We sell workshop equipment to small fabrication and repair shops, many of which bend tube where there is no power supply.
We need a hand-powered tube bender on a floor pedestal, with tooling for one common tube size.

1. Volume is 500 a year. It is a mid-priced product: cost matters, but it must last in daily use.
2. The supplied tooling bends 25.4 x 2 mm round mild steel tube to a 76.2 mm centre-line radius.
3. With tooling sold later, the same machine should take mild steel tube up to 64 x 3 mm, at radii up to 150 mm.
4. It makes U-bends of 180 degrees in one setting. The operator reads the angle to the nearest degree while bending.
5. One person works it, with no more than 500 N at the hand on the largest tube.
6. A 90 degree bend in the 25.4 mm tube takes less than a minute.
7. The tube must not spring back when the operator lets go during a bend.
8. Tooling is changed without spanners.
9. It uses no electricity, air or hydraulic oil, and stands in a dry workshop.
10. It bolts to four M16 floor anchors on a 266 mm square, which our customers already have.
11. The handle lies between 750 and 1,000 mm above the floor. Nothing stands higher than 1,200 mm.
12. It weighs no more than 150 kg, so that a pallet truck and two people can place it.
13. The maker is a steel fabricator with an ordinary machine shop. It has no gear-cutting machines, and there is no budget for moulds, castings or press tools.

---

**What the tube asks for**

A round tube yields fully at a moment of (D³ − d³)/6 times its flow stress. For 25.4 x 2 tube that is 1,098 mm³ x 320 N/mm², or 350 N m. For 64 x 3 it is 11,170 mm³ x 250 to 350 N/mm², or 2,800 to 3,900 N m. I size the drive for 3,900 N m and the supplied tooling for 350.

A plain lever on the die would need 3,900 / 500 = 7.8 m of handle. The machine must therefore multiply the hand's force and hold the work when the hand lets go.

**Drawing the tube round a die**

A ram pushing the tube between two supports is simple, but the supports get in the way long before a U-bend closes. I draw the tube instead. A hook and a grooved die turn together, and a standing counter die backs the tube where it leaves the bending die.

The counter die swings on a pin 57 mm behind that point, so its reaction is 350 / 0.057 = 6.1 kN. Larger tube needs a longer arm: at 100 mm, 3,900 N m gives 39 kN.

**Pins held at both ends**

One frame bar with overhung tool pins would be lighter. But 39 kN acting 40 mm up a 32 mm pin bends it with 1,560 N m, about 490 N/mm². Held at both ends across 115 mm, the same pin sees about 320 N/mm².

So the frame has 25 mm S355 bars above and below the tooling. Three posts with spigots join them and keep them in line. The turning side is doubled too: a 12 mm wheel below and a 20 mm hook platform above, joined by two posts 132 mm high. The upper two frame bars are cut back beside the main axis, so that the pin that turns the die can stand there as a bend begins.

**A toothed wheel that a laser can cut**

A worm gear would hold at any angle, but the maker cannot cut gears and much of the hand's work would go into friction. A ratchet needs only a plate with notches.

The drive pin seats 448 mm from the axis, so the tooth load is 3,900 / 0.448 = 8.7 kN. On a 12 mm plate and an 18 mm pin that is 40 N/mm² of bearing pressure. The 49 gaps are 4.5 degrees apart, or 35 mm at the seat. At half that radius the pitch would be smaller than the pin.

Each gap has a steep flank to push on, a round root and a ramp that lifts the pin on the return.

**Three speeds from one handle**

Two rocker bars swing about the main axis, one on each side of the wheel, and carry the drive pin in slots. A link pulls them at 526 mm radius. Its other end pins into one of three holes in the hand lever, 103, 69 or 35.5 mm from the lever's pivot. They advance the wheel three, two or one teeth a pull.

In the inner hole the leverage is about 526 / 35.5 = 14.8, so 3,900 N m needs 264 N m at the lever. That is about 265 N at one metre, before friction. The handle is 40 x 2.5 tube and ends 1,045 mm from the pivot.

**Holding and letting go**

A second pawl, a 20 mm thick lever hanging beside the frame, drops into the teeth and stops the wheel springing back. The tooth presses it against the sides of both base bars, so its pivot screw is spared the load. It parks in a notch in its guide. The drive pin parks too: slotted plates hold it 19 mm out from its seat, 4 mm clear of the tooth tips.

**The main axis**

A hollow bolt, screwed into the upper base bar, is the journal for wheel and rockers. Its shoulder seats under that bar, so tightening it does not clamp the stack. The wheel keeps 0.6 mm of end play and the rockers 1 mm. PTFE-lined bushes and acetal rings run dry, since nobody can grease them there. A 25.2 mm centre pin drops through top bush, die and hollow bolt.

**Reading the angle**

The scale lies on the wheel, with one-degree marks 5.3 mm apart at their inner ends. A wire pointer on the frame stands 1.2 mm above it.

**Pedestal**

The bending forces close within the frame, so the column sees mainly the hand. At 500 N, bending and twist each give less than 25 N/mm² in a 70 mm square tube with a 5 mm wall.

**Making 500 a year**

- Plates are cut by laser, which needs no tooling and makes teeth and slots cheaply. Holes that take pins and bushes are then bored or reamed. This asks for stock thicknesses and round inside corners.
- Round posts, spacers, pins, thrust rings and the top bush are turned from bar. The flat post and the handle block are sawn, milled and bored. The drop-in pins are hardened and ground.
- The bending die is turned and milled, the counter die milled; both are nitrided.
- The pedestal is sawn tube and laser-cut plate, MIG welded and powder coated.
- Lined and bronze bushes, snap rings, screws, nuts, washers, nylon-tipped steadies, the warning signs and the handle's end plug are bought.

**Order of assembly**

1. Weld and coat the pedestal, then bolt on the lower base bar and the lever guide.
2. Put the hollow bolt in from below as a pilot. Stack rings, lower rocker, wheel with its posts, upper rocker and upper base bar on it, and screw it home.
3. Add pointer, hook platform, frame posts and counter-die platform, then the collar under the top bush.
4. Fit drive pin, engagement plates, link, lever, holding lever and handle, and stick on the three warning signs.
5. Drop in the tooling and its pins. Tighten the long frame bolts and the platform bolts last, while the pins keep the plates in line.

**Check against the brief**

- Maker: met. No piece that the shop makes needs a mould, casting, press tool or cut gear. Volume: 500 a year is about ten a week; the shop hours for that have to be worked out, and the cost with them. Cost: not costed. Life in daily use: to be tested.
- 25.4 mm tube at 76.2 mm radius: size and radius are met by the tooling's geometry, and the counter-die pin sees about 230 N/mm². The hook's grip and the roundness of the bend are to be tested.
- 64 x 3 mm tube at up to 150 mm radius: to be tested. The 85 mm between bed and hook platform takes the tube, but its tools are not designed. The supplied set must never be used at that load: its 57 mm arm would put 68 kN on the counter die, and I estimate that the hook pin and the frame's neck would yield. Larger sets need arms of about 100 mm, and the brass top bush must be proved with them.
- 180 degrees in one setting: to be tested. I estimate 186 degrees of ratchet travel, which leaves only 6 for springback. With a 100 mm arm the bend begins several degrees later, so larger sets must place hook and die on the wheel to win that back.
- Reading to one degree: met. A degree is at least 5.3 mm on the scale, and even seen 45 degrees aslant, the pointer's height above it shifts the reading by less than half of that. The pointer must be bent to zero again for another die set.
- One person, with 500 N at the hand: there is one handle to pull, and springs draw both pawls in. It takes about 265 N before friction; to be tested.
- 90 degrees in a minute: seven pulls, about 42 seconds at ten pulls a minute; to be tested.
- No springback on letting go: met only at a click. Between clicks it is missed, since the wheel falls back to the last one, by up to 4.5 degrees. Before release, the hand lever must get a brake that stays off while the hand grips the handle, and holds the lever wherever the hand lets go. On the largest tube it must hold at least 264 N m at the lever; how it grips, and how the hand frees it, have to be worked out.
- Tool change without spanners: met. All tool pins lift out by hand.
- No power supply: met. Dry workshop: met, with paint, black oxide and zinc on the steel.
- Floor anchors: met, with 17.5 mm holes on a 266 mm square.
- Handle height: met, at 876 mm, within 750 to 1,000. Overall height: met, at 1,085 mm over the tallest pin knob, under 1,200.
- Mass: about 130 kg as drawn, under the 150 allowed. This isn't yet the whole machine: brake and guards must together stay within the remaining 20 kg, and their mass has to be worked out.

The teeth and levers have no guards. They move only at hand speed, but fingers must be kept away. Where the hand must reach in to park the pawls or change speed, a guard would be in its way. There, yellow signs warn of crushed hands: one on the hand lever beside the speed holes, one on the upper engagement plate and one on the holding lever. Everywhere else the need is missed: before release, guards must cover the places where teeth and levers can crush fingers. Their shape has to be worked out, clear of rockers, link and handle at all three speeds, and with the scale in view. The model still lacks the hand lever's brake and the guards.

design.py (build123d, millimetres) builds the pieces and their assembly, and ends with product, the parts list, where each made piece names the folder of its shop programs. Its other words: bodies: what moves as one, the first standing still; joins: how the copies of a body hold; joints: a tree, each at 0 in the pose drawn; after: joints that move first; holds_by: the pair that keeps a setting, or hand, or load; stops: copies that meet at the end of a range; loops: pins that close a linkage; followers: pushed along until they touch; springs: their two ends; order: each copy with the way it comes from, and how far; show: about six seconds of the product at work; stands: false if it is held, hung or bolted down; mounted: what a wall, door or bench holds; yearly: how many are made in a year; spec: the ratings, loads, sizes and flows of such a product; turn: leaves its place by turning. Part 1 of 2:

FILE: design.py
"""Manual pedestal tube bender: a lever and ratchet turn a toothed wheel that carries the die and the hook."""
from math import acos, atan2, cos, degrees, dist, hypot, radians, sin, sqrt, tan

from build123d import *


UP = (Align.CENTER, Align.CENTER, Align.MIN)
DOWN = (Align.CENTER, Align.CENTER, Align.MAX)

# Stock and fits
BAR, SLAB, PLATE, SHEET, FOIL = 25, 20, 12, 4, 1
PLAY, DROP_FIT, RUN_FIT, CLOSE_FIT, PRESS_FIT, BUSH_FIT = 0.3, 0.2, 0.1, 0.05, 0.08, 0.04
END_PLAY = 1.3  # from a face to the middle of its snap ring
EDGE = 0.5
M6, M8, M10, M16, M33 = 6, 8, 10, 16, 33
CLEAR = {M6: 6.6, M8: 9, M10: 11, M16: 17.5}
PITCH = {M6: 1, M8: 1.25, M10: 1.5, M16: 2, M33: 1.5}
CORE = {M6: 5, M8: 6.8, M10: 8.5, M16: 14, M33: 31.5}
HEX_HEAD, NUT_M6 = {M6: (10, 4), M8: (13, 5.3), M10: (16, 6.4), M16: (24, 10)}, (10, 5.2)  # across flats, high
CAP_HEAD = {M6: (10, 5), M16: (24, 14)}  # across, key
WASHER = {M6: (6.4, 18, 1.6), M8: (8.4, 16, 1.6), M10: (10.5, 20, 2)}  # bore, outside, thick
LOCK_WASHER = {M10: (11.1, 18.1, 2.2), M16: (17.4, 27.4, 3.5)}

# Undersides of the stack on the axis; rockers and wheel stand on acetal thrust rings
RING_D, WHEEL_RING, THIN_RING, TOP_RING, COLLAR = 65, 5, 3, 8, 6
WHEEL_PLAY, HUB_PLAY = 0.6, 1  # end play; over thick plate the upper rings are faced to suit
POST_H, FRAME_POST_H = 132, 115
Z_LOWER_BAR = 803
Z_LOWER_ROCKER = Z_LOWER_BAR + BAR + THIN_RING
Z_WHEEL = Z_LOWER_ROCKER + PLATE + WHEEL_RING
Z_TABLE = Z_WHEEL + PLATE
Z_UPPER_ROCKER = Z_TABLE + WHEEL_RING + WHEEL_PLAY
Z_UPPER_BAR = Z_UPPER_ROCKER + PLATE + THIN_RING + HUB_PLAY
Z_BED = Z_UPPER_BAR + BAR
Z_PLATFORM = Z_TABLE + POST_H
Z_COLLAR = Z_PLATFORM - HUB_PLAY - COLLAR
Z_TOP_BAR = Z_BED + FRAME_POST_H
Z_TOP = Z_TOP_BAR + BAR

# Pedestal
STAND_AT, STAND_TURN = (-35, 95), 4
FLOOR, FLOOR_T, FLOOR_R, ANCHOR_PITCH, ANCHOR_D = 320, 8, 22, 266, 17.5  # M16 floor anchors
COLUMN, COLUMN_R = 70, 10
COLUMN_WALL = 5
SEAT, SEAT_BOLTS, VENT_D = (126, 126), (92, 92), 12
COLUMN_H = Z_LOWER_BAR - PLATE - FLOOR_T

# Drop-in pins: hole, length under the plate's top, shoulder above it, knob height, neck, point
CENTRE_D, LARGE_D, DIE_PIN_D, PIN_D = 25.4, 32, 22, 18
PIN_L = 167  # hook pin and die pin bear on the whole thickness of the wheel
CENTRE_PIN = (CENTRE_D, 282, 7, 29, 9, 6)
LARGE_PIN = (LARGE_D, PIN_L, 7, 31, 16, 6)
SMALL_PIN = (PIN_D, PIN_L, 6, 23, 7, 3)
DIE_PIN_STEP = 27  # the 1 inch die's pin steps down to 18 under the hook platform, for a wall behind the groove
DIE_PIN = (DIE_PIN_D, PIN_L, 42, 23, 10, 3, DIE_PIN_STEP)
SPEED_PIN = (PIN_D, 102, 7, 23, 7, 6)
POINT_SLOPE, NECK_FILLET = 0.7, 4

# Central joint
SLEEVE_AF, SLEEVE_HEAD = 41, 23
SLEEVE_D, SLEEVE_RELIEF, LEAD_IN = 38, (30.7, 4), 1.5
JOURNAL_D, RING_BORE = SLEEVE_D - CLOSE_FIT, SLEEVE_D + EDGE
HUB_BUSH_D = 42  # ISO 3547 bushes, lined with PTFE to run dry
TOP_FLANGE, FLANGE_SEAT_D = (51, 2), 53
COLLAR_RECESS, COLLAR_RING = (46, 2.5), 4  # room for the snap ring, and its distance from the end of the bush

# Frame: its bars run along y
NEAR, FAR, NOSE, END = -74, 30, -28, 505
BAR_NOSE = [(NEAR, 66, 10), (-24, NOSE, 10), (FAR, NOSE, 10), (FAR, 24, 10), (-18, 42, 15), (-18, 154, 5), (FAR, 165, 5)]
BAR_END = [(FAR, END, 8), (-6, END, 5), (-12, 478, 14), (-39, 478, 6), (-52, 494, 12), (NEAR, 494, 15)]  # clears the link in the inner hole
TOP_BAR_END = [(FAR, END, 8), (-6, END, 8), (NEAR, 450, 8)]
LOWER_NOSE = [(NEAR, -30, 22), (FAR, -30, 29)]
LOWER_WING = [(NEAR, 440, 20), (-105, 380, 20), (-105, 30, 20), (NEAR, 5, 10)]  # over the pedestal
FRAME_POST_D, FRAME_POSTS, TIE_POST = 30, [(-49, 433), (12, 364)], (12, 488)
POST_SPIGOT = (22, 4)  # it locates the bars on each other
COUNTER_AT = (-39, 150)
LARGE_HOLES = [(COUNTER_AT[0], 193 + 40 * i) for i in range(4)]
PAD_AT, PAD_GAP, POINTER_AT, PIVOT = (-54, 381), 0.2, (-4, 400), (-59, 479)
BED_THREADS = [(M33, (0, 0)), (M6, POINTER_AT), *[(M16, at) for at in (*FRAME_POSTS, PAD_AT)]]
POINTER_WIRE, POINTER_EYE, POINTER_RUN, POINTER_BEND = 1.6, 4.2, 68, 4
POINTER_KNEE, FINGER, FINGER_H = (360, 76), (345, 315), 3  # the pointer ends on a radius, over the ticks

# Wheel, in its own axes
WHEEL_POSE = 2.25  # just past a click of the holding lever
WHEEL_R, WHEEL_EDGE, WHEEL_END, WHEEL_CORNER = 454, -128, 214.5, 24
WHEEL_WAIST = [(-116, -81, 30), (-20, WHEEL_EDGE, 60)]
TEETH, TOOTH_PITCH, FIRST_SEAT = 49, 4.5, -7.5
SEAT_R, ROOT_R, RAMP = 448, 9.2, 53  # the drive pin climbs this ramp up to a friction of 0.47
ROOT_AT, RAKE = (SEAT_R - 0.4, -0.6), 5  # the raked flank lies flat on the holding lever
HOOK_HOLES = [(27 + 28 * i, -50) for i in range(5)]  # the fourth suits the 1 inch die, with the ring turned inward
HOOK_AT = HOOK_HOLES[1]
DIE_HOLES = [(49, 2), (98, 2), (140, 2)]
STORE_HOLES, STORE_FIRST, STORE_PITCH, STORE_INSET = (27, 24, 24, 20), 170, 54, 33
ROUND_POST_D, ROUND_POST_AT = 50, (-5, -90)
FLAT_POST, FLAT_POST_AT, FLAT_POST_PITCH, SOCKET_Z = (40, 80), (266, -86), 52, 96
POST_THREADS = (25, 22)  # depth from below and from above
POST_BOLTS = [ROUND_POST_AT] + [(FLAT_POST_AT[0], FLAT_POST_AT[1] + side * FLAT_POST_PITCH / 2) for side in (1, -1)]
PLATFORM = [(-32, 31, 10), (-32, -126, 25), (288, -126, 10), (288, -38, 15), (145, 24, 150)]
SCALE_BAND, SCALE_ZERO, SCALE_SPAN, SCALE_MARGIN, SCALE_CORNER = (285, 366), -13, 200, 2.5, 6
TICK_R, TICK, LONG_TICK, TICK_W, TICK_DEPTH = 306, 13, 28, 0.6, 0.3
LABEL, LABEL_AT = (65, 42), (324, 22)
NAMEPLATE, NAMEPLATE_RISE, NAMEPLATE_TAPER, NAMEPLATE_AT = (106, 36), 9, 10, (139, -91)

# Rockers and pawl: x runs outward along the rocker
ROCKER_POSE = WHEEL_POSE + FIRST_SEAT + 28 * TOOTH_PITCH
ROCKER_W, ROCKER_TAIL, ROCKER_END = 56, 31, 543
STUD_R, PAD_R, SPACER_R, DRIVEN_R = 340, 383, 497, 526
SPACER_D, ROCKER_GAP = 25, Z_UPPER_ROCKER - Z_LOWER_ROCKER - PLATE
SPACER_SPIGOT = (16, 3)  # it keeps the rockers in step
ROCKER_RELIEF = [(26, -ROCKER_W / 2, 15), (42, 4, 13), (62, 4, 100), (225, -ROCKER_W / 2, 200)]  # for the die pin at home
STEADY_TIP, FRAME_STEADY, ROCKER_STEADY = (10, 3), 45, 16  # nylon tip, and lengths over it
ROCKER_LIMIT, STOP_R = 105, 410  # a cap screw's head ends the pull; in the inner hole the lever stops on the tie post
SINK_D = 18.5  # for an ISO 10642 M8 head
DRIVEN_ENDS = (19, 38)  # journals below and above the shoulder
PAWL_LIFT, PAWL_PARKED, PAWL_SWING = 23, 19, 22
PAWL_PLAY = 2.2  # takes up the tolerance of two rolled plates
PAWL_H, SLOT_W = ROCKER_GAP + 2 * PLATE + PAWL_PLAY, PIN_D + 2 * PLAY
PAWL_NOSE_R, GRIP_AT = 19, (142, 78)
PAWL_BACK, PAWL_WAIST = [(54, -48, 12), (114, -23, 20)], (74, 23, 30)
DRIVE_THREAD, GRIP_THREAD = 13, 14
STUD_L, STUD_OUT, SPRING_D, SPRING_WIRE = 35, 25, 10, 1.2
SPRING_SPAN, SPRING_HOOK = SEAT_R - STUD_R, (M6 + SPRING_WIRE) / 2
SPRING_L = SPRING_SPAN + 2 * SPRING_HOOK

# Drive lever: x runs from its pivot along the handle
SPEED_HOLES = [(35 + 29 * i, 6 + 19 * i) for i in range(3)]  # one, two and three teeth a stroke
LEVER_EYE, LEVER_BACK, LEVER_KNEE = 19, 76, 84
BLOCK, BLOCK_AT, BLOCK_BOLTS, BLOCK_THREAD = (82, 65, 65), (203, 29), (60, 44), 18
BUSH_D, BUSH_FLANGE = 24, (30, 3)
LINK, LINK_W, LINK_EYE, LINK_OFFSET, LINK_BOSS_D, LINK_BOSS_H = 116, 28, 34, 16, 34, 53
LINK_BLEND, WELD_BEVEL = 15, 3
LINK_RING = LINK_BOSS_H + BUSH_FLANGE[1] + END_PLAY
HANDLE_D, HANDLE_START, SOCKET_D = 40, 145, 40.5
HANDLE_L, HANDLE_WALL, PLUG = 900, 2.5, (5, 13)
HANDLE_SCREW, DOG, DOG_HOLE = 16, (5.5, 4), 6  # the set screw's dog point enters the tube
PIVOT_HEAD, PIVOT_SLEEVE, PIVOT_TIP, CENTRE_HOLE = (22, 4), (23, 18.5), 6, 5
Z_LEVER_TOP = Z_LOWER_ROCKER + 2 * PLATE + BLOCK[2]
PIVOT_GRIP = Z_LEVER_TOP + BUSH_FLANGE[1] - Z_LOWER_BAR

# Holding lever: it hangs beside the frame, and its edges are given in y
HOLD_PIVOT, HOLD_EYE, HOLD_TAIL = 415, 12, Z_LOWER_BAR - PLATE
HOLD_EDGE, HOLD_BACK, HOLD_KNEE = 445.5, 482, 938
HOLD_T = SLAB  # it sets where the wheel is held
HOLD_GRIP = (470, 492, 90)  # edges and length of the tail that the hand takes
HOLD_WEB, HOLD_RECESS_D = 8.5, 18  # the eye is thinned, so that it can rock on its screw
BEVEL_W, BEVEL_ANGLE = 15, 30  # the teeth lift the lever by this bevel up to a friction of 0.57
BEVEL_DEPTH = BEVEL_W * tan(radians(BEVEL_ANGLE))
BEVELS = [(Z_WHEEL - 3, Z_TABLE + 3), (HOLD_TAIL, Z_LOWER_BAR)]  # at the teeth, and at the parking notch
GUIDE = [(28, 334, 10), (52, 334, 10), (76, 425, 10), (76, 524, 10), (10, 524, 10), (-28, 474, 10), (-28, 425, 10)]
GUIDE_BOLTS, GUIDE_STEP, GUIDE_SIDE, GUIDE_TRAVEL = [(-12, 436), (-12, 464)], 19, 11, 24
SHOULDER = (10, 10)  # ISO 7379
X_HOLD, Z_HOLD = FAR + 2 * PLAY, Z_TOP_BAR + BAR / 2
HOLD_LEAN, HOLD_TWIST = degrees(GUIDE_SIDE / (Z_HOLD - HOLD_TAIL)), degrees(PLAY / HOLD_EYE)
HOLD_STUD = (X_HOLD + HOLD_T / 2, 349)
TAIL_STUD, TAIL_THREAD = (HOLD_STUD[1] + SPRING_SPAN - HOLD_PIVOT, HOLD_TAIL - Z_HOLD, HOLD_T / 2), 13

# Warning signs, where the hand reaches in
SIGN, LEVER_SIGN_AT, PAWL_SIGN_AT, PAWL_SIGN_TURN, HOLD_SIGN_AT = (28, 40), (136, 29), (111, 31), -33, (464, 890)

# Tooling for 1 inch round tube
TUBE_D, BEND_R, TUBE_H, DIE_GAP = 25.4, 76.2, 28, 3.2
Z_TUBE = Z_BED + TUBE_H
DIE_R, DIE_T, DIE_ENDS, DIE_HUB, DIE_CORE, DIE_FILLET = BEND_R - DIE_GAP / 2, 40, (215, 338), (42, 69), 22, 9
COUNTER, COUNTER_BACK, COUNTER_RELIEF, COUNTER_POSE = (132, 45), 13, (72, 20), 10
COUNTER_REACH = 68  # from its pin to the tube's axis: the front pad backs the tube where it leaves the die, 57 ahead of the pin
COUNTER_FACE = COUNTER_REACH - DIE_GAP / 2
MOUTH_R, MOUTH_ANGLE = 6, 30  # the groove is rounded out at both ends of each pad
START = degrees(atan2(COUNTER_AT[1], COUNTER_AT[0]) - acos((BEND_R + COUNTER_REACH) / hypot(*COUNTER_AT)))  # the wheel's angle as a bend begins
HOOK_BOSS, HOOK_POSE = (28, POST_H - EDGE), -92
HOOK_CENTRE, HOOK_R, HOOK_EYE, HOOK_FLAT, HOOK_NOTCH = 44, 51, 37, 26, 3.5


def polar(r, angle):
    return r * cos(radians(angle)), r * sin(radians(angle))


def rounded(corners):
    """An outline through corners (x, y, radius)."""
    with BuildSketch() as outline:
        with BuildLine():
            Polyline([c[:2] for c in corners], close=True)
        make_face()
        for x, y, r in corners:
            if r:
                fillet(outline.vertices().sort_by_distance((x, y))[0], r)
    return outline.sketch


def holes(d, *places):
    with Locations(*places):
        Circle(d / 2, mode=Mode.SUBTRACT)


def sector(r, start, end):
    with BuildSketch() as pie:
        with BuildLine():
            arc = CenterArc((0, 0), r, start, end - start)
            Polyline(arc @ 1, (0, 0), arc @ 0)
        make_face()
    return pie.sketch


def turned(corners):
    """A half section (radius, z, fillet) revolved about z."""
    with BuildPart() as body:
        with BuildSketch(Plane.XZ):
            add(rounded(corners))
        revolve(axis=Axis.Z)
    return body.part


def run_out(d):
    """How much deeper than its thread a blind hole is drilled."""
    return 2 * (d - CORE[d])


def blind_thread(d, depth):
    r, floor = CORE[d] / 2, -depth - run_out(d)
    return turned([(0, floor - 0.36 * r, 0), (r, floor, 0), (r, -depth, 0), (d / 2, -depth, 0), (d / 2, 0, 0), (0, 0, 0)])


def tap_both_ends(length, below, above, places=((0, 0),)):
    with Locations(*[Location((x, y, 0), (180, 0, 0)) for x, y in places]):
        add(blind_thread(*below), mode=Mode.SUBTRACT)
    with Locations(*[(x, y, length) for x, y in places]):
        add(blind_thread(*above), mode=Mode.SUBTRACT)


def sleeve(d, bore, length):
    with BuildPart() as body:
        Cylinder(d / 2, length, align=UP)
        chamfer(body.edges().filter_by(GeomType.CIRCLE), EDGE)
        if bore:
            Hole(bore / 2)
    return body.part


def spigoted(d, bore, length, spigot):
    """A sleeve with a spigot on each end."""
    with BuildPart() as body:
        add(sleeve(d, bore, length))
        with Locations((0, 0, -spigot[1])):
            add(sleeve(spigot[0] - CLOSE_FIT, bore, length + 2 * spigot[1]))
    return body.part


def spigot_seats(spigot, z, *places):
    with Locations(*[(x, y, z) for x, y in places]):
        Cylinder(spigot[0] / 2, 2 * (spigot[1] + EDGE), mode=Mode.SUBTRACT)


def hexagon(across, height):
    """A hexagon with its corners chamfered at 30 degrees."""
    r, fall = across / 2, 0.058 * across
    with BuildPart() as body:
        with BuildSketch():
            RegularPolygon(r, 6, major_radius=False)
        extrude(amount=height)
        add(turned([(0, 0, 0), (0.98 * r, 0, 0), (1.18 * r, fall, 0), (1.18 * r, height - fall, 0), (0.98 * r, height, 0), (0, height, 0)]), mode=Mode.INTERSECT)
    return body.part


# Pedestal

def make_floor_plate():
    with BuildPart() as plate:
        with BuildSketch():
            RectangleRounded(FLOOR, FLOOR, FLOOR_R)
            holes(ANCHOR_D, *GridLocations(ANCHOR_PITCH, ANCHOR_PITCH, 2, 2))
            holes(VENT_D, (0, 0))
        extrude(amount=FLOOR_T)
    return plate.part


def make_column():
    with BuildPart() as column:
        with BuildSketch():
            RectangleRounded(COLUMN, COLUMN, COLUMN_R)
            offset(amount=-COLUMN_WALL, mode=Mode.SUBTRACT)
        extrude(amount=COLUMN_H)
    return column.part


def make_top_plate():
    with BuildPart() as plate:
        with BuildSketch():
            RectangleRounded(*SEAT, PLATE)
            holes(CLEAR[M16], *GridLocations(*SEAT_BOLTS, 2, 2))
            holes(VENT_D, (0, 0))
        extrude(amount=PLATE)
    return plate.part


# Frame

STAND = Pos(*STAND_AT) * Rot(Z=STAND_TURN)
STOP = Rot(Z=ROCKER_LIMIT) * Pos(STOP_R, -(ROCKER_W + CAP_HEAD[M16][0]) / 2)


def make_lower_base_bar():
    with BuildPart() as bar:
        with BuildSketch():
            add(rounded(LOWER_NOSE + BAR_END + LOWER_WING))
            holes(M16, *[STAND * place for place in GridLocations(*SEAT_BOLTS, 2, 2)], TIE_POST, PAD_AT, STOP)
            holes(SLEEVE_D, (0, 0))
            holes(PIN_D, PIVOT)
            holes(M10, *GUIDE_BOLTS)
        extrude(amount=BAR)
    return bar.part


def make_upper_base_bar():
    with BuildPart() as bar:
        with BuildSketch():
            add(rounded(BAR_NOSE + BAR_END))
            holes(PIN_D, COUNTER_AT, PIVOT)
            holes(LARGE_D, *LARGE_HOLES)
            holes(CLEAR[M16], TIE_POST)
            for d, at in BED_THREADS:
                holes(d, at)
        extrude(amount=BAR)
        spigot_seats(POST_SPIGOT, BAR, *FRAME_POSTS, TIE_POST)
    return bar.part


def make_counter_die_platform():
    with BuildPart() as bar:
        with BuildSketch():
            add(rounded(BAR_NOSE + TOP_BAR_END))
            holes(SLEEVE_D, (0, 0))
            holes(PIN_D, COUNTER_AT)
            holes(LARGE_D, *LARGE_HOLES)
            holes(CLEAR[M16], *FRAME_POSTS, TIE_POST)
        extrude(amount=BAR)
        spigot_seats(POST_SPIGOT, 0, *FRAME_POSTS, TIE_POST)
        with Locations((0, 0, BAR)):
            Hole(FLANGE_SEAT_D / 2, TOP_FLANGE[1])
        with Locations(Location((FAR, HOLD_PIVOT, BAR / 2), (0, 90, 0))):  # the holding lever's pivot
            add(blind_thread(M8, 2 * M8), mode=Mode.SUBTRACT)
    return bar.part


def make_frame_post():
    return spigoted(FRAME_POST_D, CLEAR[M16], FRAME_POST_H, POST_SPIGOT)


def make_base_spacer():
    return sleeve(FRAME_POST_D, CLEAR[M16], Z_UPPER_BAR - Z_LOWER_BAR - BAR)


def make_centre_sleeve():
    """A hollow bolt. Its shoulder seats under the upper base bar, so wheel and rockers stay free."""
    journal, (relief_d, relief_w) = Z_UPPER_BAR - Z_LOWER_BAR, SLEEVE_RELIEF
    with BuildPart() as bolt:
        with Locations((0, 0, -SLEEVE_HEAD)):
            add(hexagon(SLEEVE_AF, 2 * SLEEVE_HEAD))
        split(bisect_by=Plane.XY, keep=Keep.BOTTOM)
        Cylinder(JOURNAL_D / 2, journal, align=UP)
        chamfer(bolt.edges().sort_by(Axis.Z)[-1], EDGE, LEAD_IN, reference=bolt.faces().sort_by(Axis.Z)[-1])
        Cylinder(relief_d / 2, journal + relief_w, align=UP)
        with Locations((0, 0, journal + relief_w)):
            Cylinder(M33 / 2, BAR - relief_w - 1, align=UP)
        chamfer(bolt.edges().sort_by(Axis.Z)[-1], PITCH[M33])
        Hole(CENTRE_D / 2)
    return bolt.part


def make_wheel_ring():
    return make_washer(RING_BORE, RING_D, WHEEL_RING)


def make_thin_ring():
    return make_washer(RING_BORE, RING_D, THIN_RING)


def make_top_ring():
    return make_washer(RING_BORE, RING_D, TOP_RING)


def make_top_collar():
    """It hangs on a snap ring, clear of the hook platform, and keeps the die off it."""
    with BuildPart() as collar:
        add(make_washer(RING_BORE, RING_D, COLLAR))
        Cylinder(COLLAR_RECESS[0] / 2, COLLAR_RECESS[1], align=UP, mode=Mode.SUBTRACT)
    return collar.part


Z_COLLAR_RING = Z_COLLAR + COLLAR_RECESS[1] / 2
TOP_BUSH_L = Z_TOP - Z_COLLAR_RING + COLLAR_RING


def make_top_bush():
    """Pressed into the frame; the hook platform turns on it, above the collar."""
    with BuildPart() as bush:
        Cylinder(TOP_FLANGE[0] / 2, TOP_FLANGE[1], align=DOWN)
        Cylinder((SLEEVE_D + PRESS_FIT) / 2, BAR, align=DOWN)
        Cylinder(JOURNAL_D / 2, TOP_BUSH_L, align=DOWN)
        chamfer(bush.edges().sort_by(Axis.Z)[0], EDGE, LEAD_IN, reference=bush.faces().sort_by(Axis.Z)[0])
        ring_groove(SLEEVE_D, COLLAR_RING - TOP_BUSH_L)
        Hole(CENTRE_D / 2)
    return bush.part


POINTER_PATH = [Vector(x, POINTER_EYE) for x in (0, POINTER_RUN)]
POINTER_PATH += [Vector(*polar(*at), Z_TABLE + FINGER_H) - (*POINTER_AT, Z_BED + POINTER_WIRE / 2)
                 for at in [POINTER_KNEE] + [(r, START + SCALE_ZERO) for r in FINGER]]


def make_pointer():
    """It reads zero as the bend begins."""
    with BuildPart() as wire:
        with BuildLine() as path:
            eye = CenterArc((0, 0), POINTER_EYE, 270, -180)  # under the screw
            FilletPolyline(POINTER_PATH, radius=POINTER_BEND)
        with BuildSketch(Plane(eye @ 0, z_dir=eye % 0)):
            Circle(POINTER_WIRE / 2)
        sweep(path=path.wire())
    return wire.part


# Turning group

def tooth_gap():
    """A round root between a steep flank, which the pawls push on, and a ramp."""
    with BuildSketch() as gap:
        with BuildLine():
            root = CenterArc(ROOT_AT, ROOT_R, 90 + RAMP, 180 - RAMP + RAKE)
            Polyline(root @ 1, root @ 1 + polar(PIN_D, RAKE), root @ 0 + polar(1.5 * PIN_D, RAMP), root @ 0)
        make_face()
    return gap.sketch


def make_wheel():
    first, last = (sqrt(WHEEL_R**2 - WHEEL_EDGE**2), WHEEL_EDGE), polar(WHEEL_R, WHEEL_END)
    gap = tooth_gap()
    with BuildPart() as wheel:
        with BuildSketch() as blank:
            with BuildLine():
                ThreePointArc(first, (0, WHEEL_R), last)
                Polyline(last, *[c[:2] for c in WHEEL_WAIST], first)
            make_face()
            for x, y, r in WHEEL_WAIST + [(*first, WHEEL_CORNER), (*last, WHEEL_CORNER)]:
                fillet(blank.vertices().sort_by_distance((x, y))[0], r)
            with PolarLocations(0, TEETH, FIRST_SEAT, TEETH * TOOTH_PITCH):
                add(gap, mode=Mode.SUBTRACT)
            holes(HUB_BUSH_D, (0, 0))
            holes(PIN_D, *HOOK_HOLES, DIE_HOLES[0])
            holes(DIE_PIN_D, *DIE_HOLES[1:])
            holes(CLEAR[M16], *POST_BOLTS)
            for i, d in enumerate(STORE_HOLES):
                holes(d, Rot(Z=WHEEL_END) * Pos(STORE_FIRST + i * STORE_PITCH, -STORE_INSET))
        extrude(amount=PLATE)
    return wheel.part


def make_scale():
    ends = (-SCALE_MARGIN, SCALE_SPAN + SCALE_MARGIN)
    with BuildPart() as band:
        with BuildSketch() as outline:
            add(sector(SCALE_BAND[1], *ends))
            Circle(SCALE_BAND[0], mode=Mode.SUBTRACT)
            fillet(outline.vertices().sort_by_distance((0, 0))[-2:], SCALE_CORNER)
            with Locations(Rot(Z=-SCALE_ZERO) * Pos(*FLAT_POST_AT)):  # room for the flat post
                RectangleRounded(FLAT_POST[0] + 2 * FOIL, FLAT_POST[1] + 2 * FOIL, FOIL, mode=Mode.SUBTRACT)
        extrude(amount=FOIL)
        with BuildSketch(Plane.XY.offset(FOIL)):
            for length, long in ((TICK, False), (LONG_TICK, True)):
                with Locations(*[Rot(Z=a) * Pos(TICK_R + length / 2) for a in range(SCALE_SPAN + 1) if (a % 5 == 0) == long]):
                    Rectangle(length, TICK_W)
        extrude(amount=-TICK_DEPTH, mode=Mode.SUBTRACT)
    return band.part


def make_label():
    with BuildPart() as label:
        with BuildSketch():
            RectangleRounded(*LABEL, FOIL)
        extrude(amount=FOIL)
    return label.part


def make_nameplate():
    x, y = NAMEPLATE[0] / 2, NAMEPLATE[1] / 2
    with BuildPart() as plate:
        with BuildSketch() as outline:
            with BuildLine():
                Polyline((-x, y), (NAMEPLATE_TAPER - x, -y), (x - NAMEPLATE_TAPER, -y), (x, y))
                ThreePointArc((x, y), (0, y + NAMEPLATE_RISE), (-x, y))
            make_face()
            fillet(outline.vertices(), FOIL)
        extrude(amount=FOIL)
    return plate.part


def make_hook_platform():
    with BuildPart() as platform:
        with BuildSketch():
            add(rounded(PLATFORM))
            holes(HUB_BUSH_D, (0, 0))
            holes(PIN_D, *HOOK_HOLES)
            holes(DIE_PIN_D, *DIE_HOLES)
            holes(CLEAR[M16], *POST_BOLTS)
        extrude(amount=SLAB)
    return platform.part


def make_round_post():
    with BuildPart() as post:
        add(sleeve(ROUND_POST_D, 0, POST_H))
        tap_both_ends(POST_H, (M16, POST_THREADS[0]), (M16, POST_THREADS[1]))
    return post.part


def make_flat_post():
    with BuildPart() as post:
        Box(*FLAT_POST, POST_H, align=UP)
        with BuildSketch(Plane.YZ):  # takes the handle for direct drive
            with Locations((0, SOCKET_Z)):
                Circle(SOCKET_D / 2)
        extrude(amount=FLAT_POST[0], both=True, mode=Mode.SUBTRACT)
        tap_both_ends(POST_H, (M16, POST_THREADS[0]), (M16, POST_THREADS[1]), [(0, FLAT_POST_PITCH / 2), (0, -FLAT_POST_PITCH / 2)])
    return post.part


# Ratchet drive

def rocker(relief=()):
    w = ROCKER_W / 2
    with BuildSketch() as outline:
        add(rounded([(-ROCKER_TAIL, 11, 2), (-ROCKER_TAIL, -11, 2), (-12, -w, 2), *relief, (ROCKER_END, -w, 24), (ROCKER_END, w, 24), (-12, w, 2)]))
        with Locations((SEAT_R + PAWL_LIFT / 2, 0)):
            SlotCenterToCenter(PAWL_LIFT, SLOT_W, mode=Mode.SUBTRACT)
        holes(HUB_BUSH_D, (0, 0))
        holes(M16, (PAD_R, 0))
        holes(PIN_D, (DRIVEN_R, 0))
    return outline.sketch


def make_upper_rocker():
    with BuildPart() as bar:
        with BuildSketch():
            add(rocker(ROCKER_RELIEF))
            holes(M6, (STUD_R, 0))
        extrude(amount=PLATE)
        with Locations((SPACER_R, 0, PLATE)):
            CounterSinkHole(CLEAR[M8] / 2, SINK_D / 2, counter_sink_angle=90)
        spigot_seats(SPACER_SPIGOT, 0, (SPACER_R, 0))
    return bar.part


def make_lower_rocker():
    with BuildPart() as bar:
        with BuildSketch():
            add(rocker())
            holes(M8, (SPACER_R, 0))
        extrude(amount=PLATE)
        spigot_seats(SPACER_SPIGOT, PLATE, (SPACER_R, 0))
    return bar.part


def make_rocker_spacer():
    return spigoted(SPACER_D, CLEAR[M8], ROCKER_GAP, SPACER_SPIGOT)


def make_engagement_plate():
    """The driven pin runs in the long slot, or rests in the short one to park the drive pin."""
    reach, grip_r = DRIVEN_R - SEAT_R, SPACER_D / 2
    near, far = Vector(GRIP_AT) + polar(grip_r, 133), Vector(GRIP_AT) + polar(grip_r, -21)
    with BuildPart() as plate:
        with BuildSketch():
            add(rounded([(*polar(PAWL_NOSE_R, 93), 0), (*polar(PAWL_NOSE_R, 245), 0), *PAWL_BACK, (far.X, far.Y, 0), (near.X, near.Y, 0), PAWL_WAIST]))
            Circle(PAWL_NOSE_R)
            with Locations(GRIP_AT):
                Circle(grip_r)
            for angle, end in ((0, reach + 1), (-PAWL_SWING, reach - PAWL_PARKED)):
                with Locations(Rot(Z=angle) * Pos((reach - PAWL_LIFT + end) / 2)):
                    SlotCenterToCenter(end - reach + PAWL_LIFT, SLOT_W, mode=Mode.SUBTRACT)
            with BuildLine(mode=Mode.PRIVATE):
                across = CenterArc((0, 0), reach - PAWL_LIFT, -PAWL_SWING, PAWL_SWING)
            SlotArc(across, SLOT_W, mode=Mode.SUBTRACT)
            holes(CLEAR[M6], (0, 0))
            holes(CLEAR[M8], GRIP_AT)
        extrude(amount=SHEET)
    return plate.part


def make_drive_pin():
    with BuildPart() as pin:
        add(sleeve(PIN_D, 0, PAWL_H))
        tap_both_ends(PAWL_H, (M6, DRIVE_THREAD), (M6, DRIVE_THREAD))
    return pin.part


def make_driven_pin():
    with BuildPart() as pin:
        with Locations((0, 0, -DRIVEN_ENDS[0])):
            add(sleeve(PIN_D - RUN_FIT, 0, ROCKER_GAP + sum(DRIVEN_ENDS)))
        add(sleeve(SPACER_D, 0, ROCKER_GAP))
        ring_groove(PIN_D, LINK_RING)
    return pin.part


def make_release_grip():
    with BuildPart() as grip:
        add(sleeve(SPACER_D, 0, PAWL_H))
        tap_both_ends(PAWL_H, (M8, GRIP_THREAD), (M8, GRIP_THREAD))
    return grip.part


def make_spring():
    eye = (SPRING_D - SPRING_WIRE) / 2
    with BuildPart() as spring:
        with Locations((0, 0, 2 * eye)):
            Cylinder(SPRING_D / 2, SPRING_L - 4 * eye, align=UP)
        Hole(SPRING_D / 2 - SPRING_WIRE, SPRING_L)
        with Locations((0, 0, eye), (0, 0, SPRING_L - eye)):
            Torus(eye, SPRING_WIRE / 2, rotation=(90, 0, 0))
        with Locations((eye, 0, eye)):
            Cylinder(0.45 * SPRING_WIRE, SPRING_L - 2 * eye, align=UP)
        Box(2 * SPRING_D, 2 * SPRING_D, SPRING_L, align=UP, mode=Mode.INTERSECT)
    return spring.part


def make_link():
    """It has an eye round each pin, and is set off to pass the frame's end at the slowest speed."""
    w, r = LINK_W / 2, LINK_EYE / 2
    with BuildPart() as link:
        with BuildSketch() as outline:
            add(rounded([(*polar(r, 215), 0), (0, -LINK_OFFSET - w, LINK_BLEND), (LINK, -w, 0), (LINK, w, 0), (0, w - LINK_OFFSET, 0)]))
            with Locations((0, 0), (LINK, 0)):
                Circle(r)
            fillet(outline.vertices().sort_by_distance((r, 0))[0], LINK_BLEND)
            holes(PIN_D, (0, 0))
            holes(BUSH_D, (LINK, 0))
        extrude(amount=PLATE)
    return link.part


def make_link_boss():
    """Welded under the link's eye, which it only keeps level."""
    with BuildPart() as boss:
        Cylinder(LINK_BOSS_D / 2, LINK_BOSS_H - PLATE, align=UP)
        chamfer(boss.edges().sort_by(Axis.Z)[0], EDGE)
        chamfer(boss.edges().sort_by(Axis.Z)[-1], WELD_BEVEL)
        Hole(PIN_D / 2)
    return boss.part


def make_lever_plate():
    end, back, front = BLOCK_AT[0] + BLOCK[0] / 2, BLOCK_AT[1] - BLOCK[1] / 2, BLOCK_AT[1] + BLOCK[1] / 2
    with BuildPart() as plate:
        with BuildSketch():
            add(rounded([(0, -LEVER_EYE, 0), (2 * LEVER_EYE, -LEVER_EYE, 40), (LEVER_BACK, back, 60), (end, back, 3), (end, front, 3),
                         (LEVER_KNEE, front, 40), (*polar(LEVER_EYE, 115), 0)]))
            Circle(LEVER_EYE)
            holes(BUSH_D, (0, 0), *SPEED_HOLES)
            holes(CLEAR[M10], *[Pos(*BLOCK_AT) * place for place in GridLocations(*BLOCK_BOLTS, 2, 2)])
        extrude(amount=PLATE)
    return plate.part


def make_handle_block():
    with BuildPart() as block:
        Box(*BLOCK, align=UP)
        with BuildSketch(Plane.YZ):
            with Locations((0, BLOCK[2] / 2)):
                Circle(SOCKET_D / 2)
        extrude(amount=BLOCK[0], both=True, mode=Mode.SUBTRACT)
        with BuildSketch(Plane.XZ):  # the handle's set screw
            with Locations((0, BLOCK[2] / 2)):
                Circle(M8 / 2)
        extrude(amount=BLOCK[1], mode=Mode.SUBTRACT)
        bolts = [(place.position.X, place.position.Y) for place in GridLocations(*BLOCK_BOLTS, 2, 2)]
        tap_both_ends(BLOCK[2], (M10, BLOCK_THREAD), (M10, BLOCK_THREAD), bolts)
    return block.part


def make_handle():
    with BuildPart() as tube:
        Cylinder(HANDLE_D / 2, HANDLE_L, align=UP)
        Hole(HANDLE_D / 2 - HANDLE_WALL)
        with Locations(Location((0, -HANDLE_D / 2, BLOCK_AT[0] - HANDLE_START), (90, 0, 0))):
            Hole(DOG_HOLE / 2, 2 * HANDLE_WALL)
    return tube.part


def ring_wire(d):
    """The wire of a DIN 7993 A snap ring."""
    return 1.6 if d < 20 else 2 if d <= 30 else 2.5


def ring_groove(d, z):
    with Locations((0, 0, z)):
        Torus(round(d) / 2 + RUN_FIT, ring_wire(d) / 2 + RUN_FIT, mode=Mode.SUBTRACT)


def make_pivot_pin():
    with BuildPart() as pin:
        Cylinder((PIN_D - RUN_FIT) / 2, PIVOT_GRIP + PIVOT_TIP, align=DOWN)
        chamfer(pin.edges().sort_by(Axis.Z)[0], EDGE)
        add(sleeve(PIVOT_HEAD[0], 0, PIVOT_HEAD[1]))
        with Locations((0, 0, PIVOT_HEAD[1])):
            Cone(0, CENTRE_HOLE * tan(radians(30)), CENTRE_HOLE, align=DOWN, mode=Mode.SUBTRACT)
        ring_groove(PIN_D, -PIVOT_GRIP - END_PLAY)
    return pin.part


def make_pivot_sleeve():
    return sleeve(*PIVOT_SLEEVE, Z_UPPER_BAR - Z_LOWER_ROCKER - PLATE - PLAY)


# Holding against springback

def holding_lever_blank():
    """Drawn flat about its pivot: x outward, y up."""
    edge, back, knee, tail = HOLD_EDGE - HOLD_PIVOT, HOLD_BACK - HOLD_PIVOT, HOLD_KNEE - Z_HOLD, HOLD_TAIL - Z_HOLD
    near, far, end = HOLD_GRIP[0] - HOLD_PIVOT, HOLD_GRIP[1] - HOLD_PIVOT, tail - HOLD_GRIP[2]
    grip = [(near, tail, 5), (near, end, 10), (far, end, 10), (far, tail - 30, 20), (back, tail - 10, 10)]
    with BuildPart() as lever:
        with BuildSketch():
            add(rounded([(*polar(HOLD_EYE, 204), 0), (edge, knee, 50), (edge, tail, 1), *grip, (back, knee, 80), (*polar(HOLD_EYE, 29), 0)]))
            Circle(HOLD_EYE)
            holes(SHOULDER[0] + EDGE, (0, 0))
        extrude(amount=HOLD_T)
    return lever.part


def make_holding_lever():
    """Between its bevels it stays square, and bears on both base bars."""
    lane = HOLD_EDGE - HOLD_PIVOT - 1
    with BuildPart() as lever:
        add(holding_lever_blank())
        with Locations((0, 0, HOLD_T)):
            Hole(HOLD_RECESS_D / 2, HOLD_T - HOLD_WEB)
        with BuildSketch():
            for low, high in BEVELS:
                SlotCenterPoint((lane, (low + high) / 2 - Z_HOLD), (lane, high - Z_HOLD), 2 * (BEVEL_DEPTH + 1))
        extrude(amount=BEVEL_W + 1, taper=BEVEL_ANGLE, mode=Mode.SUBTRACT)
        with Locations(Location(TAIL_STUD, (90, 0, 0))):
            add(blind_thread(M6, TAIL_THREAD), mode=Mode.SUBTRACT)
    return lever.part


def make_lever_guide():
    """The lever works in the long slot, or is parked in the notch beside it, behind a lip that fits its bevel."""
    wall, outer, lip, end = X_HOLD + HOLD_T + PLAY, X_HOLD + HOLD_T + GUIDE_SIDE, HOLD_EDGE + GUIDE_STEP, HOLD_BACK + GUIDE_TRAVEL
    flat = outer - HOLD_T + BEVEL_W
    notch = lip - (flat - wall) * tan(radians(BEVEL_ANGLE))
    with BuildPart() as guide:
        with BuildSketch():
            add(rounded(GUIDE))
            Polygon((FAR, HOLD_EDGE), (wall, HOLD_EDGE), (wall, lip), (flat, notch), (outer, notch), (outer, end), (FAR, end), align=None, mode=Mode.SUBTRACT)
            holes(CLEAR[M10], *GUIDE_BOLTS)
            holes(M6, HOLD_STUD)
        extrude(amount=PLATE)
    return guide.part


# Tooling

def make_bending_die():
    with BuildPart() as die:
        with BuildSketch(Plane.XY.offset(TUBE_H)) as plan:
            add(sector(DIE_R, DIE_ENDS[1] - 360, DIE_ENDS[0]))
            Circle(DIE_CORE)
            fillet(plan.vertices().sort_by_distance((0, 0))[:2], DIE_FILLET)
            holes(PIN_D, DIE_HOLES[0])
        extrude(amount=DIE_T / 2, both=True)
        with Locations((0, 0, TUBE_H)):
            Torus(BEND_R, TUBE_D / 2, rotation=(0, 0, -90), mode=Mode.SUBTRACT)
        add(sleeve(DIE_HUB[0], 0, DIE_HUB[1]))
        fillet(die.edges().filter_by(GeomType.CIRCLE).filter_by(lambda e: abs(2 * e.radius - DIE_HUB[0]) < 0.01).sort_by(Axis.Z)[1:-1], EDGE)
        Hole(CENTRE_D / 2)
    return die.part


def make_counter_die():
    start, end, mouth = COUNTER_RELIEF[0] / 2, COUNTER[0] / 2, MOUTH_R * sin(radians(MOUTH_ANGLE))
    groove = Axis((0, -COUNTER_REACH, TUBE_H), (1, 0, 0))
    with BuildPart() as die:
        with BuildSketch() as plan:
            with Locations((0, -COUNTER_FACE)):
                Rectangle(COUNTER[0], COUNTER_FACE + COUNTER_BACK, align=(Align.CENTER, Align.MIN))
                Rectangle(*COUNTER_RELIEF, align=(Align.CENTER, Align.MIN), mode=Mode.SUBTRACT)
            fillet(plan.vertices().group_by(Axis.Y)[1], 1)
            holes(PIN_D, (0, 0))
        extrude(amount=COUNTER[1])
        with BuildSketch(Plane(groove.position)):
            with BuildLine():
                inner = JernArc((start + mouth, TUBE_D / 2), (-1, 0), MOUTH_R, -MOUTH_ANGLE)
                outer = JernArc((end - mouth, TUBE_D / 2), (1, 0), MOUTH_R, MOUTH_ANGLE)
                Line(inner @ 0, outer @ 0)
                Polyline(inner @ 1, (start - 1, 0), (end + 1, 0), outer @ 1)
            make_face()
            mirror(about=Plane.YZ)
        revolve(axis=groove, mode=Mode.SUBTRACT)
    return die.part


def make_hook_ring():
    """Drawn flat: x runs outward from the hook pin, y up."""
    with BuildPart() as ring:
        with BuildSketch():
            with Locations((HOOK_CENTRE, 0)):
                Circle(HOOK_R)
            split(bisect_by=Plane.YZ.offset(HOOK_BOSS[0] / 2))
        extrude(amount=SLAB)
        with BuildSketch() as eye:
            with Locations((HOOK_CENTRE, 0)):
                Circle(HOOK_EYE)
            split(bisect_by=Plane.YZ.offset(HOOK_FLAT))
            fillet(eye.vertices().group_by(Axis.X)[0], 4)
            with Locations((HOOK_FLAT - HOOK_NOTCH + TUBE_D / 2, 0)):
                Circle(TUBE_D / 2)
        extrude(amount=SLAB, mode=Mode.SUBTRACT)
    return ring.part


def make_hook_boss():
    return sleeve(HOOK_BOSS[0], PIN_D, HOOK_BOSS[1])


def pin_profile(d, length, shoulder, knob, neck, point, step=0):
    r, top = (d - DROP_FIT) / 2, shoulder + knob
    foot = (PIN_D - DROP_FIT) / 2 if step else r
    cone = [(foot, -step - point, 0), (r, -step, 0)] if step else []
    return [(0, -length, 0), (foot - POINT_SLOPE * point, -length, 0), (foot, point - length, 0), *cone, (r, shoulder, 0), (neck / 2, shoulder + 2, NECK_FILLET),
            (r - EDGE, top - knob / 3, knob / 4), (r - EDGE, top, knob / 4), (0, top, 0)]


def knob_pin(d, *sizes):
    """A pointed pin with a pear knob; it hangs by a snap ring on z = 0."""
    with BuildPart() as pin:
        add(turned(pin_profile(d, *sizes)))
        ring_groove(d, ring_wire(d) / 2)
    return pin.part


def make_centre_pin():
    return knob_pin(*CENTRE_PIN)


def make_large_pin():
    return knob_pin(*LARGE_PIN)


def make_small_pin():
    return knob_pin(*SMALL_PIN)


def make_die_pin():
    return knob_pin(*DIE_PIN)


def make_speed_pin():
    return knob_pin(*SPEED_PIN)


# Standard parts

def hex_socket(across, top, depth):
    with BuildSketch(Plane.XY.offset(top)) as key:
        RegularPolygon(across / 2, 6, major_radius=False)
    extrude(key.sketch, amount=-depth, mode=Mode.SUBTRACT)


def make_bolt(d, length):
    with BuildPart() as bolt:
        Cylinder(d / 2, length, align=DOWN)
        chamfer(bolt.edges().sort_by(Axis.Z)[0], 0.6)
        add(hexagon(*HEX_HEAD[d]))
    return bolt.part


def make_nut():
    with BuildPart() as nut:
        add(hexagon(*NUT_M6))
        Hole(M6 / 2)
    return nut.part


def make_cap_screw(d, length):
    with BuildPart() as screw:
        Cylinder(d / 2, length, align=DOWN)
        add(sleeve(CAP_HEAD[d][0], 0, d))
        hex_socket(CAP_HEAD[d][1], d, 0.55 * d)
    return screw.part


def make_pointer_screw():
    with BuildPart() as screw:
        add(turned([(0, -12, 0), (3, -12, 0), (3, 0, 0), (5.25, 0, 0), (5.25, 0.6, 0), (3.4, 3.3, 2), (0, 3.3, 0)]))
        hex_socket(4, 3.3, 2)
    return screw.part


def make_rocker_screw():
    with BuildPart() as screw:
        add(turned([(0, -45, 0), (4, -45, 0), (4, -4.95, 0), (8.95, 0, 0), (0, 0, 0)]))
        hex_socket(5, 0, 3)
    return screw.part


def make_set_screw(d, length):
    with BuildPart() as screw:
        with Locations((0, 0, -length)):
            add(sleeve(d, 0, length))
        hex_socket(d / 2, 0, 0.4 * d)
    return screw.part


def make_steady(length):
    """A set screw with a nylon tip, whose end is the origin."""
    with BuildPart() as screw:
        with Locations((0, 0, length)):
            add(make_set_screw(M16, length - STEADY_TIP[1]))
        add(make_steady_tip(), mode=Mode.SUBTRACT)
    return screw.part


def make_steady_tip():
    return sleeve(STEADY_TIP[0], 0, 2 * STEADY_TIP[1])


def make_handle_screw():
    with BuildPart() as screw:
        with Locations((0, 0, HANDLE_SCREW - DOG[1])):
            add(make_set_screw(M8, HANDLE_SCREW - DOG[1]))
        Cylinder(DOG[0] / 2, DOG[1], align=DOWN)
    return screw.part


def make_shoulder_screw():
    with BuildPart() as screw:
        Cylinder(M8 / 2, 13, align=DOWN)
        Cylinder(SHOULDER[0] / 2, SHOULDER[1], align=UP)
        with Locations((0, 0, SHOULDER[1])):
            add(sleeve(16, 0, 7))
        hex_socket(5, SHOULDER[1] + 7, 4.2)
    return screw.part


def make_washer(bore, d, thick, slit=0):
    with BuildPart() as washer:
        Cylinder(d / 2, thick, align=UP)
        Hole(bore / 2)
        if slit:
            with Locations(Location((d / 2, 0, thick / 2), (30, 0, 0))):
                Box(d / 2, slit, 4 * thick, mode=Mode.SUBTRACT)
    return washer.part


def make_flanged_bush():
    with BuildPart() as bush:
        Cylinder((BUSH_D + BUSH_FIT) / 2, PLATE, align=DOWN)
        add(sleeve(BUSH_FLANGE[0], 0, BUSH_FLANGE[1]))
        Hole(PIN_D / 2)
    return bush.part


def make_warning_sign():
    with BuildPart() as sign:
        with BuildSketch():
            RectangleRounded(*SIGN, FOIL)
        extrude(amount=FOIL)
    return sign.part


def make_handle_plug():
    (head, deep), r = PLUG, HANDLE_D / 2 - HANDLE_WALL
    with BuildPart() as plug:
        Cylinder(r - 1.2, deep, align=DOWN)
        with Locations(*[(0, 0, -deep * k / 4.6) for k in range(1, 5)]):
            Cylinder(r + BUSH_FIT, 0.9, align=UP)
        Hole(r - 2.8)
        Cylinder(HANDLE_D / 2, head, align=UP)
        fillet(plug.edges().sort_by(Axis.Z)[-1], 2)
    return plug.part


def make_snap_ring(d):
    with BuildPart() as ring:
        Torus(round(d) / 2, ring_wire(d) / 2, major_angle=340)
    return ring.part


def bearing(a, b):
    return degrees(atan2(b[1] - a[1], b[0] - a[0])) % 360


def arm_angle(rocker_angle):
    driven = polar(DRIVEN_R, rocker_angle)
    span = dist(PIVOT, driven)
    return bearing(PIVOT, driven) - degrees(acos((ARM**2 + span**2 - LINK**2) / (2 * ARM * span)))

ARM, DRIVEN_AT = hypot(*SPEED_HOLES[2]), polar(DRIVEN_R, ROCKER_POSE)
ARM_ANGLE = arm_angle(ROCKER_POSE)
SPEED_AT = tuple(Vector(PIVOT) + polar(ARM, ARM_ANGLE))[:2]
Z_PAWL, Z_BLOCK = Z_LOWER_ROCKER + PLAY - PAWL_PLAY, Z_LOWER_ROCKER + PLATE
Z_STUD, UNDER_HEAD = Z_UPPER_ROCKER + PLATE + STUD_OUT, SPRING_D / 2 + EDGE
OVER = Rot(X=180)
WHEEL, ROCKER = Rot(Z=WHEEL_POSE), Rot(Z=ROCKER_POSE)
PAWL = ROCKER * Pos(SEAT_R, 0, Z_PAWL)
LEVER = Pos(*PIVOT) * Rot(Z=ARM_ANGLE - bearing((0, 0), SPEED_HOLES[2]))
BLOCK_PLACE = LEVER * Pos(*BLOCK_AT, Z_BLOCK)
HANDLE = LEVER * Pos(HANDLE_START, BLOCK_AT[1], Z_BLOCK + BLOCK[2] / 2) * Rot(Y=90)
LINK_PLACE = Pos(*SPEED_AT, Z_BLOCK) * Rot(Z=bearing(SPEED_AT, DRIVEN_AT))
HOOK = WHEEL * Pos(*HOOK_AT) * Rot(Z=HOOK_POSE)
PAWL_SPRING = ROCKER * Pos(STUD_R - SPRING_HOOK, 0, Z_STUD - UNDER_HEAD) * Rot(Y=90) * Rot(Z=90)
HOLD_SPRING = Pos(*HOLD_STUD) * Pos(0, -SPRING_HOOK, HOLD_TAIL - STUD_OUT + UNDER_HEAD) * Rot(X=-90)

if __name__ == "__main__":
    under = [STAND * place * Pos(Z=Z_LOWER_BAR - PLATE) * OVER for place in GridLocations(*SEAT_BOLTS, 2, 2)]
    under += [WHEEL * Pos(*at, Z_WHEEL) * OVER for at in POST_BOLTS]
    on_platform = [WHEEL * Pos(*at, Z_PLATFORM + SLAB) * Rot(Z=30) for at in POST_BOLTS]
    on_frame = [Pos(*at, Z_TOP) * Rot(Z=30) for at in FRAME_POSTS + [TIE_POST]]
    m10_seats = [BLOCK_PLACE * place * side for side in (OVER * Pos(Z=PLATE), Pos(Z=BLOCK[2] + PLATE)) for place in GridLocations(*BLOCK_BOLTS, 2, 2)]
    m10_seats += [Pos(*at, Z_LOWER_BAR - PLATE) * OVER for at in GUIDE_BOLTS]
    pawl_sides = [Pos(Z=PAWL_H + SHEET), Pos(Z=-SHEET) * OVER]
    m8_seats = [PAWL * Pos(*GRIP_AT) * side for side in pawl_sides]
    bush_seats = [LEVER * Pos(Z=Z_LOWER_ROCKER) * OVER] + [LEVER * Pos(*at, Z_LEVER_TOP) for at in [(0, 0)] + SPEED_HOLES]
    flush_seats = [LEVER * Pos(*at, Z_LOWER_ROCKER) for at in SPEED_HOLES]  # the lower engagement plate passes under these bushes
    studs = [ROCKER * Pos(r, 0, Z_UPPER_ROCKER + PLATE) for r in (STUD_R, SEAT_R)]
    studs += [Pos(*HOLD_STUD, HOLD_TAIL) * Pos(Y=y) * OVER for y in (0, SPRING_SPAN)]
    small_pins = [Pos(*COUNTER_AT, Z_TOP), WHEEL * Pos(*HOOK_AT, Z_PLATFORM + SLAB)]
    speed_pin, centre_pin = Pos(*SPEED_AT, Z_LEVER_TOP + BUSH_FLANGE[1]), Pos(Z=Z_TOP)
    large_pin, die_pin = Pos(*LARGE_HOLES[-1], Z_TOP), WHEEL * Pos(*DIE_HOLES[0], Z_PLATFORM + SLAB)
    steadies = [at * Pos(Z=Z_WHEEL + PLATE / 2) * side * Pos(Z=PLATE / 2 + PAD_GAP) for at in (Pos(*PAD_AT), ROCKER * Pos(PAD_R)) for side in (OVER, Pos())]
    signs = [LEVER * Pos(*LEVER_SIGN_AT, Z_LEVER_TOP), PAWL * Pos(*PAWL_SIGN_AT, PAWL_H + SHEET) * Rot(Z=PAWL_SIGN_TURN),
             Pos(X_HOLD + HOLD_T, *HOLD_SIGN_AT) * Plane.YZ.location]
    on_m16, on_m10 = Pos(Z=LOCK_WASHER[M16][2]), Pos(Z=WASHER[M10][2])
    assembly = Compound(children=[
        STAND * make_floor_plate(),  # Floor plate-1
        STAND * Pos(Z=FLOOR_T) * make_column(),  # Column-1
        STAND * Pos(Z=Z_LOWER_BAR - PLATE) * make_top_plate(),  # Top plate-1
        Pos(Z=Z_LOWER_BAR) * make_lower_base_bar(),  # Lower base bar-1
        STOP * Pos(Z=Z_LOWER_BAR + BAR) * make_cap_screw(M16, 20),  # Stop screw-1
        Pos(Z=Z_UPPER_BAR) * make_upper_base_bar(),  # Upper base bar-1
        Pos(Z=Z_TOP_BAR) * make_counter_die_platform(),  # Counter die platform-1
        *[Pos(*at, Z_BED) * make_frame_post() for at in FRAME_POSTS + [TIE_POST]],  # Frame post
        Pos(*TIE_POST, Z_LOWER_BAR + BAR) * make_base_spacer(),  # Base spacer-1
        Pos(Z=Z_LOWER_BAR) * make_centre_sleeve(),  # Centre sleeve-1
        *[Pos(Z=z) * make_thin_ring() for z in (Z_LOWER_BAR + BAR, Z_UPPER_ROCKER + PLATE)],  # Thin ring
        *[Pos(Z=z) * make_wheel_ring() for z in (Z_BLOCK, Z_TABLE)],  # Wheel ring
        Pos(Z=Z_PLATFORM + SLAB) * make_top_ring(),  # Top ring-1
        Pos(Z=Z_COLLAR) * make_top_collar(),  # Top collar-1
        Pos(Z=Z_TOP) * make_top_bush(),  # Top bush-1
        Pos(Z=Z_COLLAR_RING) * make_snap_ring(SLEEVE_D),  # Snap ring A38-1
        Pos(*POINTER_AT, Z_BED + POINTER_WIRE / 2) * make_pointer(),  # Pointer-1
        Pos(*POINTER_AT, Z_BED + POINTER_WIRE) * make_pointer_screw(),  # Pointer screw-1
        WHEEL * Pos(Z=Z_WHEEL) * make_wheel(),  # Wheel-1
        WHEEL * Rot(Z=SCALE_ZERO) * Pos(Z=Z_TABLE) * make_scale(),  # Scale-1
        WHEEL * Rot(Z=SCALE_ZERO + SCALE_SPAN + SCALE_MARGIN) * Pos(*LABEL_AT, Z_TABLE) * make_label(),  # Label-1
        WHEEL * Pos(*ROUND_POST_AT, Z_TABLE) * make_round_post(),  # Round post-1
        WHEEL * Pos(*FLAT_POST_AT, Z_TABLE) * make_flat_post(),  # Flat post-1
        WHEEL * Pos(Z=Z_PLATFORM) * make_hook_platform(),  # Hook platform-1
        WHEEL * Pos(*NAMEPLATE_AT, Z_PLATFORM + SLAB) * make_nameplate(),  # Nameplate-1
        *[place * make_warning_sign() for place in signs],  # Warning sign
        *[Pos(Z=z) * sleeve(HUB_BUSH_D + BUSH_FIT, SLEEVE_D, PLATE) for z in (Z_LOWER_ROCKER, Z_WHEEL, Z_UPPER_ROCKER)],  # Hub bush
        Pos(Z=Z_PLATFORM) * sleeve(HUB_BUSH_D + BUSH_FIT, SLEEVE_D, SLAB),  # Platform bush-1
        ROCKER * Pos(Z=Z_LOWER_ROCKER) * make_lower_rocker(),  # Lower rocker-1
        ROCKER * Pos(Z=Z_UPPER_ROCKER) * make_upper_rocker(),  # Upper rocker-1
        ROCKER * Pos(SPACER_R, 0, Z_BLOCK) * make_rocker_spacer(),  # Rocker spacer-1
        ROCKER * Pos(SPACER_R, 0, Z_UPPER_ROCKER + PLATE - PLAY) * make_rocker_screw(),  # Rocker screw-1
        ROCKER * Pos(DRIVEN_R, 0, Z_BLOCK) * make_driven_pin(),  # Driven pin-1
        PAWL * make_drive_pin(),  # Drive pin-1
        *[PAWL * Pos(Z=z) * make_engagement_plate() for z in (-SHEET, PAWL_H)],  # Engagement plate
        PAWL * Pos(*GRIP_AT) * make_release_grip(),  # Release grip-1
        *[place * Pos(Z=STUD_OUT) * make_cap_screw(M6, STUD_L) for place in studs],  # Spring stud
        *[place * make_nut() for place in (studs[0], PAWL * Pos(Z=PAWL_H + SHEET + WASHER[M6][2]), *studs[2:])],  # Stud nut
        *[PAWL * side * make_washer(*WASHER[M6]) for side in pawl_sides],  # Washer M6
        PAWL * pawl_sides[1] * Pos(Z=WASHER[M6][2]) * make_bolt(M6, 16),  # Bolt M6x16-1
        *[place * make_spring() for place in (PAWL_SPRING, HOLD_SPRING)],  # Spring
        LINK_PLACE * make_link_boss(),  # Link boss-1
        LINK_PLACE * Pos(Z=LINK_BOSS_H - PLATE) * make_link(),  # Link-1
        *[LEVER * Pos(Z=z) * make_lever_plate() for z in (Z_LOWER_ROCKER, Z_LEVER_TOP - PLATE)],  # Lever plate
        *[place * make_flanged_bush() for place in bush_seats + [LINK_PLACE * Pos(LINK, 0, LINK_BOSS_H)]],  # Flanged bush
        *[place * sleeve(BUSH_D + BUSH_FIT, PIN_D, PLATE) for place in flush_seats],  # Plain bush
        BLOCK_PLACE * make_handle_block(),  # Handle block-1
        HANDLE * make_handle(),  # Handle-1
